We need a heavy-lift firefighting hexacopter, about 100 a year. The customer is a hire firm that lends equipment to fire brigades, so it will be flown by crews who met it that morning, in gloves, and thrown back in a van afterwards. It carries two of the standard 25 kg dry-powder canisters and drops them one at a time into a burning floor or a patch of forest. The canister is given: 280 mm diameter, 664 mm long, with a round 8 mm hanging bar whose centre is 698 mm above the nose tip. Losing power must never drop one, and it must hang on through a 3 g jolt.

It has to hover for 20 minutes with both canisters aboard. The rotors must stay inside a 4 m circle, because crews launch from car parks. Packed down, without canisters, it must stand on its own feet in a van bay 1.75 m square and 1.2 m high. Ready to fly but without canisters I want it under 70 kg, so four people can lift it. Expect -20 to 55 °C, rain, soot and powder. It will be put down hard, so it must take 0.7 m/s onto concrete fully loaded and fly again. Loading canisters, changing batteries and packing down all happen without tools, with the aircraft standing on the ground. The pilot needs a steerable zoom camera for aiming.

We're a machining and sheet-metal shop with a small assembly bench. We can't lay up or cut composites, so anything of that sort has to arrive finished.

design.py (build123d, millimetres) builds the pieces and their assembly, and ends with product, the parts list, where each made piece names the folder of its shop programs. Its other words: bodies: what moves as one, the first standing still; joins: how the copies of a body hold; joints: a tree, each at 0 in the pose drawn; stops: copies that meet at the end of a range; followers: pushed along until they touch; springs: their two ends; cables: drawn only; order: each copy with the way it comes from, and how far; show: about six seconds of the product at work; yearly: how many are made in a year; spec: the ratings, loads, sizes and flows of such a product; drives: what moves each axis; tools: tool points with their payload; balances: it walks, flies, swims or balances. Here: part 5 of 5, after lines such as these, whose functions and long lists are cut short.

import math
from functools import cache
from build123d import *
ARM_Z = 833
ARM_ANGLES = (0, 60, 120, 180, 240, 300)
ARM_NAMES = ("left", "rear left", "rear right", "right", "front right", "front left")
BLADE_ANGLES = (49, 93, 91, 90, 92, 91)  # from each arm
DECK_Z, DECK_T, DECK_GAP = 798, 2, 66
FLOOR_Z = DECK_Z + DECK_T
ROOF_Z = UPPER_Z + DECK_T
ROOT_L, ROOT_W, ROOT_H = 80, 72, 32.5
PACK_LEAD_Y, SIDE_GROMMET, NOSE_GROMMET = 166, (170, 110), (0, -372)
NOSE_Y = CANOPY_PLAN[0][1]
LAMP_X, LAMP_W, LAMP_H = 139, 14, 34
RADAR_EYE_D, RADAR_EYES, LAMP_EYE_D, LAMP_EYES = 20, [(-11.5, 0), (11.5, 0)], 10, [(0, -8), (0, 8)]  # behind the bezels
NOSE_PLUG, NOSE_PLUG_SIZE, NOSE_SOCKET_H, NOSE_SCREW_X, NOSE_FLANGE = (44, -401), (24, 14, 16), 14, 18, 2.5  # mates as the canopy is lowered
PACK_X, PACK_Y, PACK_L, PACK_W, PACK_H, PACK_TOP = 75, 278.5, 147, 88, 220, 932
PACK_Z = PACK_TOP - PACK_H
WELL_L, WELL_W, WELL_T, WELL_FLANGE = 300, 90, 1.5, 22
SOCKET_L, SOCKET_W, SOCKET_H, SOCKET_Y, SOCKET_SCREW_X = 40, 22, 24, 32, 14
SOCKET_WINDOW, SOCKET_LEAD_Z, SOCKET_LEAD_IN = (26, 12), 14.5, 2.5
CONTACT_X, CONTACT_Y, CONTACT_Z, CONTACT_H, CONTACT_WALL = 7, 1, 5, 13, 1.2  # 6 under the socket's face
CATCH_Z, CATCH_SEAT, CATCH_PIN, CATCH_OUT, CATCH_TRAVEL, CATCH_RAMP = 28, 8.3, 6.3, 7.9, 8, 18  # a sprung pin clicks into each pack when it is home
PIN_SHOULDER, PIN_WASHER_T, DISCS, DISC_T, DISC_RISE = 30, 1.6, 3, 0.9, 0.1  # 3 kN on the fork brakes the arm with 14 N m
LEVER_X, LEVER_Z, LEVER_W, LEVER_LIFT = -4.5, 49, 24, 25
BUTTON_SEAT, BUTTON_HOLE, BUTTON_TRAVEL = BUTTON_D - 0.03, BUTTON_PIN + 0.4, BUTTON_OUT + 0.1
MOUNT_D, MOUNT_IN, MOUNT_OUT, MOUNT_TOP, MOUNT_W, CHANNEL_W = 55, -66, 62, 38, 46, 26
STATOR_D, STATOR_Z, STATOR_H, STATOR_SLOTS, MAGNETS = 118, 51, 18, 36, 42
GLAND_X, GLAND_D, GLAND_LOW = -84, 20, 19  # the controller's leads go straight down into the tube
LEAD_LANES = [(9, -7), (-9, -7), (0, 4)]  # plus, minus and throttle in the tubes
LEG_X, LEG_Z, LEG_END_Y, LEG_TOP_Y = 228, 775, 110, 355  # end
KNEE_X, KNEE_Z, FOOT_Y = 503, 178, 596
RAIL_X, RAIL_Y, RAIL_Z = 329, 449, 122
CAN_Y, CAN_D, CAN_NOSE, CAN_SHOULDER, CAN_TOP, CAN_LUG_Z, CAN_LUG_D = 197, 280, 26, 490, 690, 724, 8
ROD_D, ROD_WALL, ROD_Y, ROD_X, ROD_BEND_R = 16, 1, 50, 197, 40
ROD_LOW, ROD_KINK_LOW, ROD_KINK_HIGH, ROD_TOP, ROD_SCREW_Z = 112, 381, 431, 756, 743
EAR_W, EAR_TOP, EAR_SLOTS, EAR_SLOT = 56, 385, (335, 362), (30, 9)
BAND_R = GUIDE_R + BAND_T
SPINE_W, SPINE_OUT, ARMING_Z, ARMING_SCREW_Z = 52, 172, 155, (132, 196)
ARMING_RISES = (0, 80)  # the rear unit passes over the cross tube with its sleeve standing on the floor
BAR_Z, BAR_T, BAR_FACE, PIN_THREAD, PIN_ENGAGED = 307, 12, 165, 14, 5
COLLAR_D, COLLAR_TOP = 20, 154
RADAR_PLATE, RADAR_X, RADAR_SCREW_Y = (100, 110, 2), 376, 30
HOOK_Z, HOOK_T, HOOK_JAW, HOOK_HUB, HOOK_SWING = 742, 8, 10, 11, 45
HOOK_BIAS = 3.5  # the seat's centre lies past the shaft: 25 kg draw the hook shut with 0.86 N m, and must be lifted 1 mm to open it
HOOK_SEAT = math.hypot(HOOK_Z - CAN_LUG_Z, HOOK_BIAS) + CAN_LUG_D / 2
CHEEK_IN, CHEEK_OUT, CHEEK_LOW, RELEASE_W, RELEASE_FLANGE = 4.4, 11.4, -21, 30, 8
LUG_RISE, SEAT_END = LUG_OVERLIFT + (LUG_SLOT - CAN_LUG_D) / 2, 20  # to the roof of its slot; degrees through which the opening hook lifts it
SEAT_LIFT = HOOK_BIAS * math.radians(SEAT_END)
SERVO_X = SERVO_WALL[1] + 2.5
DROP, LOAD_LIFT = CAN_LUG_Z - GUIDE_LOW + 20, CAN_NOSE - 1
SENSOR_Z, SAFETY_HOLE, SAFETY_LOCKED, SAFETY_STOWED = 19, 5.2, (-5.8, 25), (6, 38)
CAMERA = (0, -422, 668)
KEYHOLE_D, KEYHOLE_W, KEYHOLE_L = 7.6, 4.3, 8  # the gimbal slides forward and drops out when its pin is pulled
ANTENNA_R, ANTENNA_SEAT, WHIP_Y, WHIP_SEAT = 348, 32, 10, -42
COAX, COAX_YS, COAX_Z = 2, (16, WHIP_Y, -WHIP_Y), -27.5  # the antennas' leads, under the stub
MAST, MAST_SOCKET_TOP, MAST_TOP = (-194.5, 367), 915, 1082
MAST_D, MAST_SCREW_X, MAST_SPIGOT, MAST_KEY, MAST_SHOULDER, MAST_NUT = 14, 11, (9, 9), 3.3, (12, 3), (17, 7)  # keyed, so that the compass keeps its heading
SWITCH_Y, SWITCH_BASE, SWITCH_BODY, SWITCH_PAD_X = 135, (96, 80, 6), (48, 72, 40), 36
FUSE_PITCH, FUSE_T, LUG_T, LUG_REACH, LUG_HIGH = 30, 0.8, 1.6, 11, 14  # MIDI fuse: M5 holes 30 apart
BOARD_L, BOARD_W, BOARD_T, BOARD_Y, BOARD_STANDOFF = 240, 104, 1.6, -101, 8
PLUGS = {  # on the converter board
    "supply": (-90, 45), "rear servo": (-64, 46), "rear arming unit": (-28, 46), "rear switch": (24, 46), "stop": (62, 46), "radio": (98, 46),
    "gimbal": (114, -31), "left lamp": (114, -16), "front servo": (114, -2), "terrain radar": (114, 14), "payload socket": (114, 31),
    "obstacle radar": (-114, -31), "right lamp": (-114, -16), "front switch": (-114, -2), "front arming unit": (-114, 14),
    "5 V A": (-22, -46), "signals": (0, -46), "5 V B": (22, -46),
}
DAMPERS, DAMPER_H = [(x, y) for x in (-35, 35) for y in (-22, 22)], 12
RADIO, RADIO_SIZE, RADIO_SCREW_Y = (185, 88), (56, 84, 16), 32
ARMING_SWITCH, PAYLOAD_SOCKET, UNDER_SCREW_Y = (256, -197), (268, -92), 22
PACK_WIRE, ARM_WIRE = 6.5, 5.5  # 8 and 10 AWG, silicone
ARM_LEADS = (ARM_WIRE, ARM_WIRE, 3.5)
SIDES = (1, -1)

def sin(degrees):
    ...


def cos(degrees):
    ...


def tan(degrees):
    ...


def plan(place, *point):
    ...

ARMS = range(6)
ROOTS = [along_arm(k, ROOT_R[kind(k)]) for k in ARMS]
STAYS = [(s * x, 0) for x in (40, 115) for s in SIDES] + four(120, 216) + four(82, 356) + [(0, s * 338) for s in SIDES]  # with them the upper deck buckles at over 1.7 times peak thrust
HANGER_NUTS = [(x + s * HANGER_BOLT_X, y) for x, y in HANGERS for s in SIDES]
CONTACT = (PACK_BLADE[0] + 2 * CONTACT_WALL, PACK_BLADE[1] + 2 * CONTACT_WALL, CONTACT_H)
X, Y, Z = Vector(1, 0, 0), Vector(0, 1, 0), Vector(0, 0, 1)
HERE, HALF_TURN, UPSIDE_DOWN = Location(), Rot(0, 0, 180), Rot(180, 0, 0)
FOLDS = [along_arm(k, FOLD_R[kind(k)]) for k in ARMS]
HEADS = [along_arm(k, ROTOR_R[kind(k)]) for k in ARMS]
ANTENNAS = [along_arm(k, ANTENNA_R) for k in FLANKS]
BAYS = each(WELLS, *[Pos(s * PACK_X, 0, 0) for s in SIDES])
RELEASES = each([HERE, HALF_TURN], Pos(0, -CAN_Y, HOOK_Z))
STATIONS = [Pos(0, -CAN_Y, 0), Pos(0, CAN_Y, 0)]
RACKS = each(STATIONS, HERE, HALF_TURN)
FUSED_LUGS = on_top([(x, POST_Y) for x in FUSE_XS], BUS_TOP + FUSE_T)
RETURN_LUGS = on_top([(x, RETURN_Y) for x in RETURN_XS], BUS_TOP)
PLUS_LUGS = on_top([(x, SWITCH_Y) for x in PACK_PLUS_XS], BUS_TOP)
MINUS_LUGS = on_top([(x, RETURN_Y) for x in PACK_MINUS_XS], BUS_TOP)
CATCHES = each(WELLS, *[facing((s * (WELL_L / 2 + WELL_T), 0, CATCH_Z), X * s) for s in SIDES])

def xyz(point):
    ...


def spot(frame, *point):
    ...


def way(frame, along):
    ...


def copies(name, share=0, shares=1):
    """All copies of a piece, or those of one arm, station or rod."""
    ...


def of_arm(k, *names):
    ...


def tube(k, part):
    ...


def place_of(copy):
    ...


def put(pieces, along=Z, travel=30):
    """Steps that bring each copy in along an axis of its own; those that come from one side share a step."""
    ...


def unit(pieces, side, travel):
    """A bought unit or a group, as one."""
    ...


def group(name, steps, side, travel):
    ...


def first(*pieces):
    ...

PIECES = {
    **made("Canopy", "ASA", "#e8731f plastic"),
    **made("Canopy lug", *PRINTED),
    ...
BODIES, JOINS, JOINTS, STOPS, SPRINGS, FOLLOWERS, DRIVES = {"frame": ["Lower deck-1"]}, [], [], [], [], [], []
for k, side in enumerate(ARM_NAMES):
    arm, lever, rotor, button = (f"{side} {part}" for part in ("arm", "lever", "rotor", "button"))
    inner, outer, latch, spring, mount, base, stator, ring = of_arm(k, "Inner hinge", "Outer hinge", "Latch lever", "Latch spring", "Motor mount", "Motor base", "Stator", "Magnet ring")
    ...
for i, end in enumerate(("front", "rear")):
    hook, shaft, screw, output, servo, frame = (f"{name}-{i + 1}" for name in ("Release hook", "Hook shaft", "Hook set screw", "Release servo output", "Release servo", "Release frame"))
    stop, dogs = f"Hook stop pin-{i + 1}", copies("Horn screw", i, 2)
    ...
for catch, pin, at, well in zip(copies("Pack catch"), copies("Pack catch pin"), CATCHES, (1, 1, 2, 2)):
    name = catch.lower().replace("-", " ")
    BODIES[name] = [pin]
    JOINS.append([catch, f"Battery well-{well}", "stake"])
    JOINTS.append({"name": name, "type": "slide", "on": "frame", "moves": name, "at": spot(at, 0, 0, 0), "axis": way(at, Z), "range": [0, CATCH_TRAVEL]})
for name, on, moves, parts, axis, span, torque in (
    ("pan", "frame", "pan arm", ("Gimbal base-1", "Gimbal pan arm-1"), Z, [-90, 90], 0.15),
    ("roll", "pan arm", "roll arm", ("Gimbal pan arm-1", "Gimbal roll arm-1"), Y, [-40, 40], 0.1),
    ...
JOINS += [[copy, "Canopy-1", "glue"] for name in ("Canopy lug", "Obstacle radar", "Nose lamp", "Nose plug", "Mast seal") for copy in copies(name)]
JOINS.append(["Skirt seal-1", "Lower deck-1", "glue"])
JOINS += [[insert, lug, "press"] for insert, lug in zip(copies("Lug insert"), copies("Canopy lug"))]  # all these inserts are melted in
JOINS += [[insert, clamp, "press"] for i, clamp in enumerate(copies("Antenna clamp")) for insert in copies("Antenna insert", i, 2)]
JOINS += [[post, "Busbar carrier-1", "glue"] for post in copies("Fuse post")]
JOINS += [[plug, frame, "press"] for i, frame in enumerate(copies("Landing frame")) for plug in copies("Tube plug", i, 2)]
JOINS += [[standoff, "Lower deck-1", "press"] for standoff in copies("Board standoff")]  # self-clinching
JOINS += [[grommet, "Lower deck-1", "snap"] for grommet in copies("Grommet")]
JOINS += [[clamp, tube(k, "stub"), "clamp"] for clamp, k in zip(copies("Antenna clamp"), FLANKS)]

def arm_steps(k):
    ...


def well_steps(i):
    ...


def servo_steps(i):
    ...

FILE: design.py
def tie_steps(i):
    return [*first(f"Rail plate-{i + 1}"), *put(copies("Tie rod", i, len(RACKS)), -Z), *put(copies("Rail plate screw", i, len(RACKS)))]


def sleeve_steps(i):
    return [
        *first(*copies("Canister sleeve", i, 2)),
        *put(copies("Sleeve band", i, 2)[:1], -Z, 40),
        *put(copies("Sleeve band", i, 2)[1:], Z, 120),
        *put(copies("Sleeve spine", i, 2), -Y, 40),
        *put(copies("Sleeve rivet", i, 2), -Z, 15),
        *put(copies("Pin shoe", i, 2) + copies("Foot shoe", i, 2), X),
        *put(copies("Shoe rivet", i, 2), -Z, 15),
        *put(copies("Arming unit", i, 2)),
        *put(copies("Arming unit screw", i, 2), Z, 80),
    ]


def load_steps(i):
    """On the ground: the sleeve is slipped over a canister, and both are slid in from nose or tail and lifted until the hook snaps shut; then the ring pins go in."""
    end, canister = ("front", "rear")[i], [f"Canister-{i + 1}", f"Canister tail-{i + 1}"]
    return [
        {"group": f"{end} sleeve", "steps": [*sleeve_steps(i), *unit(canister, Z, EAR_TOP)]},
        {"put": [f"@{end} sleeve"], "path": [[0, 0, -LOAD_LIFT], way(RELEASES[i], Y * -2 * CAN_D)]},
    ]


def at_middle(name, wanted=True):
    """The copies at the two stays under the flight controller, which go in with the upper deck; or all the others."""
    return [copy for copy in copies(name) if (math.hypot(*plan(place_of(copy), 0, 0, 0)) < STAYS[0][0] + 1) == wanted]


UPPER_DECK_STEPS = [*first("Upper deck-1"), *put(at_middle("Deck standoff"), -Z), *put(at_middle("Upper deck screw"))]
AVIONICS = [
    *first("Flight controller-1"),
    *put("Damper", -Z),
    *group("upper deck", UPPER_DECK_STEPS, -Z, 30),
    *put("Damper screw"),
    *put("Radio"),
    *put("Radio screw"),
    *put("Mast socket"),
    *put("Mast screw"),
]
GIMBAL_STEPS = [*first("Gimbal base-1", "Gimbal pan arm-1", "Gimbal roll arm-1", "Camera-1"), *put("Gimbal screw")]
CANOPY_STEPS = [*first("Canopy-1"), *put("Canopy lug", -Z), *put("Lug insert"), *put("Obstacle radar"), *put("Nose lamp"), *put("Nose plug", Y), *put("Mast seal")]

# The leads are drawn through the tubes before hinges and mounts close them; their lugs are bolted on through the upper deck's window
ORDER = [
    *first("Lower deck-1"),
    *put("Board standoff", -Z),
    *put("Grommet"),
    *put("Payload beam"),
    *put("Leg bearer"),
    *put("Bearer screw"),
    *put(at_middle("Lower deck screw", False)),
    *put("Release frame", -Z),
    *put("Release bolt", Z, 100),
    *put("Hook bush", Z, 40),
    *put("Hook stop pin", Z, 40),
    *put("Release hook", -Y, 70),
    *put("Hook shaft", Z, 80),
    *[step for i, end in enumerate(("front", "rear")) for step in group(f"{end} servo", servo_steps(i), way(RELEASES[i], X), 60)],
    *put("Servo screw", Z, 40),
    *put("Hook set screw"),
    *put("Hook spring", -Z),
    *put("Hook spring screw"),
    *put("Proximity switch"),
    *put("Safety pin", Z, 45),
    *put("Lug funnel", -Z, 40),
    *put("Funnel screw"),
    *[step for i, end in enumerate(("front", "rear")) for step in group(f"{end} well", well_steps(i), -Z, 100)],
    *put("Well rivet"),
    *put("Busbar carrier"),
    *put("Carrier screw"),
    *put("Fuse post"),
    *put("Main switch"),
    *put("Switch base screw"),
    *put("Busbar"),
    *put("Return bar"),
    *put("Busbar screw"),
    *put("Main switch screw", Z, 50),
    *put("Converter board"),
    *put("Board screw"),
    *put("Gimbal bracket", -Z),
    *put("Bracket screw"),
    *put("Nose socket"),
    *put("Nose socket screw"),
    *put("Skirt seal"),
    *put("Arming switch", -Z),
    *put("Payload socket", -Z),
    *put("Switch box screw"),
    *[step for k in ARMS for step in group(f"{ARM_NAMES[k]} root", [*first(of_arm(k, "Root clamp")[0]), *put(of_arm(k, "Root lock screw"))], Z, 30)],
    *put("Flank stub", Z, 60),
    *put("Corner stub", Z, 60),
    *put(copies("Root clamp")[1::2], Z, 40),
    *put(at_middle("Deck standoff", False)),
    *group("avionics deck", AVIONICS, Z, 30),
    *put(at_middle("Upper deck screw", False)),
    *put(at_middle("Lower deck screw")),
    *put("Root bolt", Z, 100),
    *put("Root nut"),
    *put("Pack liner", Z, 200),
    *put("Liner seal"),
    *put("Stub bung", Z, 220),
    *[step for k in ARMS for step in unit([tube(k, "arch seal")], way(FOLDS[k], X), 150)],
    *put("Antenna clamp", X, 130),
    *put("Antenna insert"),
    *put("Antenna clamp screw", Z, 40),
    *put("Inner hinge", X, 110),
    *put("Inner lock screw"),
    *put("Inner pinch screw", Z, 45),
    *put("Inner edge guard", -Z),
    *[step for k in ARMS for step in group(f"{ARM_NAMES[k]} arm", arm_steps(k), way(FOLDS[k], X), 40)],
    *unit(copies("Hinge friction washer"), -Z, 30),
    *put("Hinge thrust washer"),
    *[step for i in range(DISCS) for step in put(copies("Hinge spring")[i::DISCS])],
    *put("Hinge pin", Z, 60),
    *put("Hinge washer"),
    *put("Hinge nut"),
    *put("Latch spring"),
    *[{**put([lever])[0], "aside": {pin: way(fold, Y * -BUTTON_TRAVEL)}} for lever, pin, fold in zip(copies("Latch lever"), copies("Latch button pin"), FOLDS)],
    *put("Lever pin", Z, 45),
    *put("Arm fuse", Z, 60),
    *put("Board fuse", Z, 60),
    *put("Arm lug", Z, 60),
    *put("Pack lug", Z, 60),
    *put("Terminal screw", Z, 60),
    *put("Leg saddle", -Z),
    *put("Leg saddle screw"),
    *[{"put": [frame], "path": [[0, 0, -100], way(place_of(frame), X * 300)]} for frame in copies("Landing frame")],
    *put("Rod hanger", -Z),
    *put("Hanger bolt", Z, 60),
    *[{"put": [nut], "path": [[0, 0, 15], [0, math.copysign(15, y * (abs(y) - CAN_Y)), 0], [math.copysign(120, x), 0, 0]]} for nut, (x, y) in zip(copies("Hanger nut"), HANGER_NUTS)],  # from the side, past the bearer's end
    *put("Tube plug"),
    *put("Guide rod", -Z, 40),
    *put("Rod screw", Z, 45),
    *put("Cross bar", -Z, 220),
    *put("Bar set screw"),
    *put("Rod foot", -Z, 40),
    *put(copies("Rail clamp")[0::2], X),
    *[step for i in range(len(RACKS)) for step in group(f"tie {i + 1}", tie_steps(i), -Z, 60)],
    *put("Tie screw", Z, 45),
    *put(copies("Rail clamp")[1::2], X),
    *put("Rail clamp screw", Z, 50),
    *put("Cross tube", -Z, 130),
    *put(copies("Tee half")[0::2]),
    *put(copies("Tee half")[1::2]),
    *put("Tee screw"),
    *put("Tee nut"),
    *put("Radar plate"),
    *put("Radar plate screw"),
    *put("Terrain radar", Z, 50),
    *put("Radar screw"),
    *group("canopy", CANOPY_STEPS, Z, 170),
    *put("Canopy screw"),
    *unit(["GNSS mast-1", "Mast nut-1"], Z, 30),
    *put("RTK antenna"),
    *put("Whip antenna"),
    *put("Lower blade washer"),
    *put("Anticlockwise blade"),
    *put("Clockwise blade"),
    *put("Upper blade washer"),
    *put("Blade spring"),
    *put("Clamp cover"),
    *put("Blade bolt"),
    *[{**put([pack], Z, 260)[0], "aside": {pin: way(at, Z * CATCH_TRAVEL)}} for pack, pin, at in zip(copies("Battery pack"), copies("Pack catch pin"), CATCHES)],
    *load_steps(0),
    *load_steps(1),
    *put("Sleeve pin", Z, 60),
    {"group": "gimbal", "steps": GIMBAL_STEPS},
    {"put": ["@gimbal"], "path": [[0, -KEYHOLE_L, 0], [0, 0, -10], [0, -200, 0]]},
    *put("Gimbal pin"),
]


def cable(d, finish, *legs):
    """A cable through corners that are rounded to three diameters and more. A leg: its body, its frame, its corners."""
    corners = [(body, (frame * Pos(*point)).position) for body, frame, *points in legs for point in points]
    ways = [(b[1] - a[1]).normalized() for a, b in zip(corners, corners[1:])]
    through = [[corners[0][0], xyz(corners[0][1]), xyz(ways[0])]]
    for (body, corner), before, after in zip(corners[1:], ways, ways[1:]):
        back = 3.2 * d * tan(before.get_angle(after) / 2)
        for point, along in ((corner - before * back, before), (corner + after * back, after)):
            if (point - Vector(*through[-1][1])).dot(along) > 0.5:
                through.append([body, xyz(point), xyz(along)])
    return {"d": d, "finish": finish, "through": [*through, [corners[-1][0], xyz(corners[-1][1]), xyz(ways[-1])]]}


def lead(d, *corners, frame=HERE, finish="black rubber"):
    return cable(d, finish, ("frame", frame, *corners))


def plug(name, high=828):
    """From a plug of the converter board straight up."""
    x, y = PLUGS[name]
    return (x, BOARD_Y + y, DECK_Z + BOARD_STANDOFF + BOARD_T), (x, BOARD_Y + y, high)


def lug(place, high):
    """From the barrel of a cable lug straight up."""
    x, y, z = spot(place, 0, -LUG_REACH, LUG_HIGH)
    return (x, y, z), (x, y, high)


def pack_leads(i):
    """Plus, minus and data, about their bay, so that all four sockets have plus on the same contact."""
    bay, low, out = BAYS[i], SOCKET_LEAD_Z, PACK_Y - PACK_LEAD_Y
    leads = []
    for s, finish, place, (high, *via) in zip(SIDES, (RED, BLACK), (PLUS_LUGS[i], MINUS_LUGS[i]), PACK_WAYS[i]):
        start = [(s * CONTACT_X, SOCKET_Y + CONTACT_Y + CONTACT[1] / 2, low), (s * CONTACT_X, WELL_W / 2 + 6, low), (s * 3.4, WELL_W / 2 + 26, low), (s * 3.4, out, low), (s * 3.4, out, high - PACK_Z)]
        leads.append(cable(PACK_WIRE, finish, ("frame", bay, *start), ("frame", HERE, *[(x, y, high) for x, y in via], *lug(place, high)[::-1])))
    s = math.copysign(1, bay.position.X)
    over = [(s * 30, -150, 834), (s * 11, -30, 834), (s * 11, SWITCH_Y - SWITCH_BODY[1] / 2, 834)]
    home = [(s * 50, -171.5, 822), *over] if i < 2 else [(s * 50, 171.5, 822), (s * 40, 160, 822), (s * SWITCH_BODY[0] / 2, 160, 822)]
    data = [(0, SOCKET_Y + SOCKET_W / 2, low + 3), (0, WELL_W / 2 + 6, low + 3), (0, WELL_W / 2 + 20, low + 7), (0, out - 20, low + 7), (0, out - 5.5, low + 22), (0, out - 5.5, 822 - PACK_Z)]
    return [*leads, cable(2, GREY, ("frame", bay, *data), ("frame", HERE, *home))]


def arm_leads(k):
    """Plus, minus and throttle pass the tubes with slack for the fold, and rise into the controller's gland, far from the motor's shaft."""
    arm, face = f"{ARM_NAMES[k]} arm", MOUNT_IN - 1
    s, e = math.copysign(1, cos(ARM_ANGLES[k])), round(sin(ARM_ANGLES[k]))
    inboard = [[*lug(place, high), *via] for place, (high, *via) in zip((FUSED_LUGS[k], RETURN_LUGS[k]), ARM_WAYS[k])]
    inboard.append([(s * 46, e * 14 - 6, FC_Z), (s * 100, e * 14 - 6, FC_Z), (s * 122, (e or -1) * (110 if e else 70), FC_Z), (s * (142 if e else 135), (e or -1) * (145 if e else 62), 856 if e else 834)])
    leads = []
    for start, d, finish, (y, z) in zip(inboard, ARM_LEADS, (RED, BLACK, GREY), LEAD_LANES):
        window = [(s * 178 - e * y, e * (CAN_Y - 24), ARM_Z + 12 + z), (s * 178 - e * y, e * (CAN_Y + 24), ARM_Z + z)] if e else []
        slack = [(60 + 45 * i, y, 20 * (-1) ** i) for i in range(1, 7)]
        u, v = (GLAND_X + 1.5, 0.4 * y) if y else (GLAND_X - 5.5, 0)
        leads.append(cable(
            d, finish, ("frame", HERE, *start, *window), ("frame", ROOTS[k], (-ROOT_L / 2 - (22 if e else 25), y, z)),
            ("frame", FOLDS[k], (-60, y, z)), (arm, FOLDS[k], (60, y, z), *slack, (380, y, z)), (arm, HEADS[k], (-170, y, z), (u, v, z), (u, v, GLAND_LOW)),
        ))
    leads += [cable(ARM_WIRE, finish, (arm, HEADS[k], (face, y, 33.2), (-53.5, y, 33.2), (-46, y, STATOR_Z - 5))) for y, finish in ((-5.6, RED), (0, BLACK), (5.6, GREY))]
    return [*leads, cable(2, BLACK, (arm, HEADS[k], (GLAND_X + 7, 0, GLAND_LOW), (GLAND_X + 7, 0, 0), (MOUNT_OUT + 5, 0, 0)))]


def past_packs(s, z):
    """From the nose between pack liner and root clamp, and through the front beam."""
    return (s * 126, -343.3, z), (s * 159, -324.2, z), (s * 161, -CAN_Y, z + 2), (s * 150, -150, z + 2)


def past_bars(s, x, z):
    """From a rear grommet along the busbars' ends, and under the flank's leads."""
    return (s * x, 40, z), (s * (x - 26), -22, z)


def up_rod(s, e, across):
    """Tied behind a guide rod, and through the grommet beside it."""
    y, (u, v) = e * (CAN_Y - ROD_Y - 10), SIDE_GROMMET
    jog = [(s * ROD_X, y - e * out, BAR_Z + up) for out, up in ((0, -36), (6, -14), (6, 14), (0, 36))]
    return (s * ROD_X, y, COLLAR_TOP + 6), *jog, (s * ROD_X, y, ROD_KINK_LOW), (s * LEG_X, y, ROD_KINK_HIGH), (s * LEG_X, y, 700), (s * (u + across), e * v, 760), (s * (u + across), e * v, 818)


def release_leads(e):
    """Servo and proximity switch of the front (-1) or rear (1) hook."""
    (u, v), end, leads = SIDE_GROMMET, "front" if e < 0 else "rear", []
    for name, s, x, z in (("servo", -e, SERVO_X + 26.7, HOOK_Z + 24), ("switch", e, CHEEK_OUT + 18, HOOK_Z + SENSOR_Z)):
        home = [*past_bars(s, u - 3, 812), (PLUGS[f"{end} {name}"][0] + s * 14, -30, 828)] if e > 0 else []
        leads.append(lead(3, (s * x, e * CAN_Y, z), (s * (u - 3), e * CAN_Y, z), (s * (u - 3), e * v, z), (s * (u - 3), e * v, 812), *home, *plug(f"{end} {name}")[::-1]))
    return leads


def antenna_leads(i):
    """Three coaxial leads from a flank clamp, under the stub, round the upper deck's edge and on to the radio."""
    frame, s, gap = ANTENNAS[i], SIDES[i], -14.6
    starts = [[(-14.4, 0, ANTENNA_SEAT + 14), (gap - 1, s * 10, ANTENNA_SEAT + 2), (gap, s * 30, 12), (gap, s * 30, -14), (gap, s * COAX_YS[0], COAX_Z)]]
    starts += [[(-6.5, s * y, WHIP_SEAT - 9), (gap, s * y, WHIP_SEAT - 9), (gap, s * y, COAX_Z)] for y in COAX_YS[1:]]
    leads = []
    for n, start in enumerate(starts):
        y, z = 81 - 3 * n, ROOF_Z + 4
        across = [(-170, y - 40, z), (120, y - 40, z), (140, y - 22, z), (RADIO_IN, y - 22, z)] if s < 0 else [(RADIO_IN + RADIO_SIZE[0], y, z)]
        leads.append(cable(COAX, BLACK, ("frame", frame, *start, (-50 - 3 * n, start[-1][1], COAX_Z)), ("frame", HERE, (s * (284 - 3 * n), 52, 806), (s * (274 - n), y, 806), (s * (274 - n), y, z), *across)))
    return leads


def arming_lead(i, *angles):
    """From the unit's plug round its sleeve."""
    y, z = STATIONS[i].position.Y, ARMING_Z + ARMING_RISES[i] - 2
    return (-37, y - SPINE_OUT - 12, z), (-56, y - SPINE_OUT - 12, z), *[(-(BAND_R + 3) * sin(a), y - (BAND_R + 3) * cos(a), z) for a in angles]


def from_nose(x, z):
    """Out of the back of the nose socket."""
    return (NOSE_PLUG[0] + x, NOSE_PLUG[1] + NOSE_PLUG_SIZE[1] / 2, z), (NOSE_PLUG[0] + x, -380, z)


def to_nose(x, z):
    """Down into the canopy's plug."""
    return (NOSE_PLUG[0] + x, NOSE_PLUG[1] + 3, z), (NOSE_PLUG[0] + x, NOSE_PLUG[1] + 3, FLOOR_Z + NOSE_SOCKET_H + NOSE_PLUG_SIZE[2])


RED, BLACK, GREY = "red rubber", "black rubber", "grey rubber"
FC_Z, RADIO_IN = ROOF_Z + DAMPER_H + 9, RADIO[0] - RADIO_SIZE[0] / 2
PACK_WAYS = [  # plus and minus of each bay: height, and corners on the way to the lug
    ((861.5, (-12, 2), (-68, 26)), (854.5, (60, 0))),
    ((861.5,), (854.5, (-60, 0))),
    ((861,), (861, (-22, 150))),
    ((868,), (861,)),
]
ARM_WAYS = [  # plus and minus of each arm: height over the lug, and corners on the way to the tube
    ((862,), (860,)),
    ((856,), (861, (158, 70, 861))),
    ((852, (30, 107, 852), (-130, 107, 852), (-183, 130, 838)), (861, (-156, 84, 861))),
    ((852, (48, 76, 852), (-122, 76, 852), (-138, -9, 848)), (860,)),
    ((860, (56, 67, 843), (12, 66, 842), (-4, -22, 838), (-130, -34, 845)), (858, (-72, -4, 842), (-150, -24, 847))),
    ((861, (101, 40, 861), (95, -10, 852), (168, -84, 850)), (853, (80, -14, 846), (152, -92, 846))),
]
ALONG_TIE = [(RADAR_X, 40, 137), (RADAR_X, 59, 137), (320, 59, 137), (298, 59, RAIL_Z), (284, 56, RAIL_Z), (213, 56, RAIL_Z), (213, 57, 158), (ROD_X, 60, 180)]

# Rails
#   44.4 V: four packs, 150 A each, 8 AWG to the packs' plus bar and the return bar. A pack switches on only when it is home, and precharges when its voltage differs.
#     Hover takes 300 A; the flight controller reads the packs by CAN and limits the sum to 150 A for each that is on. 600 A lifts 1.6 times the weight
#   44.4 V switched: main switch, 600 A, to the motors' plus bar and six 100 A fuses; it closes only while the stop is closed and the flight controller drives its hold wire
#   converter board, behind a 30 A fuse on the packs' bar; each of its six 3 A converters has a fuse, a diode and a suppressor of its own:
#     always on: 5 V A and 5 V B (0.6 A); 12 V R (0.7 A)
#     cut by the stop: 12 V S (1.7 A)
#     cut by the stop, and off until the flight controller arms them: 7.4 V (1.6 A as a hook opens, 2.6 A stalled; one hook moves at a time); 12 V P (1.3 A)
# Loads
#   six rotor motors: own controller (80 A, 150 A peak), 10 AWG pair from fuse and return bar, three 10 AWG phase leads; throttle and telemetry from the flight controller
#   six navigation lamps: 5 V from the lamp outputs of their controllers
#   two release servos: 7.4 V and pulses, plugs "front servo" and "rear servo"
#   radio: 12 V R; proximity switches: 12 V R behind a resettable fuse, their outputs pulled up and clamped to 3.3 V on the board
#   gimbal motors and encoders (drivers in the gimbal), radars and nose lamps: 12 V S, each kind behind a resettable fuse, and the payload CAN
#     the nose's radar and lamps pass the canopy's blind-mate plug; the camera's video goes by an Ethernet lead of its own to the radio
#   arming units and payload socket (1 A): 12 V P, each kind behind a resettable fuse, and the payload CAN
#   stop: one pole to the main switch, one to the board's plug "stop"
#   power CAN, which never leaves the hull or touches the board: all four packs to the main switch, and from there, with the hold wire, to a port of its own on the flight controller
#   flight controller: both 5 V rails, and the payload CAN by plug "signals"; GNSS mast (5 V, a third CAN, six pins) and radio link: its own ports; antennas: coaxial leads to the radio
CABLES = [
    *[c for i in range(len(BAYS)) for c in pack_leads(i)],
    *[c for k in ARMS for c in arm_leads(k)],
    lead(ARM_WIRE, *lug(FUSED_LUGS[-1], 853), (-152, 50, 852), (-150, 0, 856), *[(x - 3.6, y, z) for x, y, z in plug("supply", 855)[::-1]], finish=RED),
    lead(ARM_WIRE, *lug(RETURN_LUGS[-1], 853), *[(x + 3.6, y, z) for x, y, z in plug("supply", 853)[::-1]]),
    lead(3, (ARMING_SWITCH[0] + 2, ARMING_SWITCH[1], DECK_Z), (ARMING_SWITCH[0] + 2, ARMING_SWITCH[1], 818), (246, -128, 818), (160, -46, 818), (125, -18, 805), (70, -12, 808), (10, 30, 828), (10, SWITCH_Y - SWITCH_BODY[1] / 2, 828)),
    lead(3, (ARMING_SWITCH[0] - 2, ARMING_SWITCH[1], DECK_Z), (ARMING_SWITCH[0] - 2, ARMING_SWITCH[1], 818), (242, -130, 818), (156, -50, 818), (110, -42, 826), *plug("stop", 826)[::-1]),
    lead(3.5, (12, 125, FLOOR_Z + SWITCH_BODY[2]), (12, 125, FC_Z), (12, 31, FC_Z)),
    lead(3.5, (*PAYLOAD_SOCKET, DECK_Z), (*PAYLOAD_SOCKET, 832), *plug("payload socket", 832)[::-1]),
    *[lead(3.5, *plug(name, FC_Z), (PLUGS[name][0], -31, FC_Z)) for name in ("5 V A", "signals", "5 V B")],
    lead(3, *plug("radio", 878), (135, 0, 878), (135, 70, 878), (RADIO_IN, 70, 878)),
    lead(3, (46, 22, FC_Z - 4), (70, 22, FC_Z - 4), (95, 22, 878), (128, 80, 878), (RADIO_IN, 80, 878)),
    lead(3, (MAST[0] + MAST_D / 2, MAST[1], 881), (-165, MAST[1], 881), (-165, 260, 881), (-165, 200, FC_Z + 4), (-70, 24, FC_Z + 4), (-46, 24, FC_Z + 4)),
    lead(3, (0, CAMERA[1] + 40, 790), (0, NOSE_GROMMET[1] + 1, 790), (0, NOSE_GROMMET[1] + 1, 812), (96, -372, 812), *past_packs(1, 812), *plug("gimbal")[::-1]),
    lead(4, (-5, CAMERA[1] + 40, 790), (-5, NOSE_GROMMET[1] + 3, 790), (-5, NOSE_GROMMET[1] + 3, 823), (96, -369, 823), *past_packs(1, 823), (136, -64, 836), (136, -64, 879), (175, -10, 879), (175, RADIO[1] - RADIO_SIZE[1] / 2, 879)),
    lead(3, (RADAR_EYES[1][0], 21.2 - NOSE_Y, ARM_Z), (RADAR_EYES[1][0], -389.5, ARM_Z + 1), (24, -390, 848), *to_nose(-6, 848)),
    *[lead(2, (s * LAMP_X, 15 - NOSE_Y, ARM_Z + 8), (s * LAMP_X, -394, ARM_Z + 8), (s * 110, -398, 855), *to_nose(3 + 3 * s, 855)) for s in SIDES],
    lead(3, *from_nose(-6, 806), (-20, -386, 806), (-96, -372, 812), *past_packs(-1, 812), *plug("obstacle radar")[::-1]),
    lead(2, *from_nose(6, 810), (96, -378, 817), *past_packs(1, 817), *plug("left lamp", 833)[::-1]),
    lead(2, *from_nose(0, 810), (-20, -384, 812), (-96, -372, 817), *past_packs(-1, 817), *plug("right lamp", 833)[::-1]),
    *release_leads(-1),
    *release_leads(1),
    lead(3, *[(x, y - CAN_Y, z) for x, y, z in ALONG_TIE], *up_rod(1, -1, 3)[1:], *plug("terrain radar")[::-1]),
    lead(3, *arming_lead(0, 28, 42, 56, 70, 84, 98, 112), *up_rod(-1, -1, 3), *plug("front arming unit")[::-1]),
    lead(3, *arming_lead(1, 28, 42, 56), (-ROD_X, CAN_Y - ROD_Y - 10, 240), *up_rod(-1, 1, 3)[1:], *past_bars(-1, 173, 817), (-42, -18, 828), *plug("rear arming unit")[::-1]),
    *antenna_leads(0),
    *antenna_leads(1),
]


def all_arms(joint, value):
    return {f"{side} {joint}": value for side in ARM_NAMES}


product = {
    "name": "Heavy-lift firefighting hexacopter",
    "yearly": 100,
    "pieces": PIECES,
    "bodies": BODIES,
    "joins": JOINS,
    "joints": JOINTS,
    "stops": STOPS,
    "springs": SPRINGS,
    "followers": FOLLOWERS,
    "drives": DRIVES,
    "tools": [{"on": f"Release hook-{i + 1}", "at": spot(RELEASES[i], 0, HOOK_BIAS, 0), "payload_kg": 25} for i in range(2)],  # the seat leads the load through its own centre
    "balances": True,
    "cables": CABLES,
    "order": ORDER,
    "show": [
        {"move": {**all_arms("rotor", 180), "camera pan": 45, "camera roll": 15}, "seconds": 1.5},
        {"move": {**all_arms("rotor", 540), "camera pan": 0, "camera roll": 0, "camera tilt": -80}, "seconds": 1.2, "steady": True},
        *[
            {"move": {**all_arms("rotor", 540 + 300 * i + turn), **{f"{end} {joint}": value for joint, value in move.items()}}, "seconds": seconds, "steady": True}
            for i, end in enumerate(("front", "rear"))
            for turn, seconds, move in ((45, 0.15, {"release": SEAT_END, "drop": -SEAT_LIFT}), (90, 0.15, {"release": HOOK_SWING}), (300, 0.7, {"drop": DROP}))
        ],
        {"move": {**{f"{side} rotor": 1260 + 90 - angle for side, angle in zip(ARM_NAMES, BLADE_ANGLES)}, **all_arms("button", BUTTON_TRAVEL), "camera tilt": 0}, "seconds": 0.6},
        {"move": all_arms("latch", LEVER_LIFT), "seconds": 0.3},
        {"move": all_arms("fold", 60), "seconds": 1.2},
    ],
    "spec": {
        "grams": 55000,
        "volts": 44.4,
        "watts": 13400,  # hovering with both canisters, at 8.4 g a watt
        "run_hours": 0.33,
        "use": "outdoor",
        "celsius": [-20, 55],
        "ambient": 55,
        "rpm": 2600,
        "loads": [
            *({"on": f"Release hook-{i + 1}", "newtons": 735, "way": [0, 0, -1], "at": spot(RELEASES[i], 0, 0, -HOOK_SEAT)} for i in range(2)),  # a canister at 3 g
            *({"on": f"Motor mount-{k + 1}", "newtons": 370, "way": [0, 0, 1], "at": spot(HEADS[k], 0, 0, MOUNT_TOP)} for k in (0, 1)),  # peak thrust on each length of arm
            {"on": "Landing frame-1", "newtons": 1550, "way": [0, 0, 1], "at": [(KNEE_X + RAIL_X) / 2, -FOOT_Y, 0]},  # each foot, touching down on hard ground at 0.7 m/s with both canisters: 6 g
        ],
    },
}
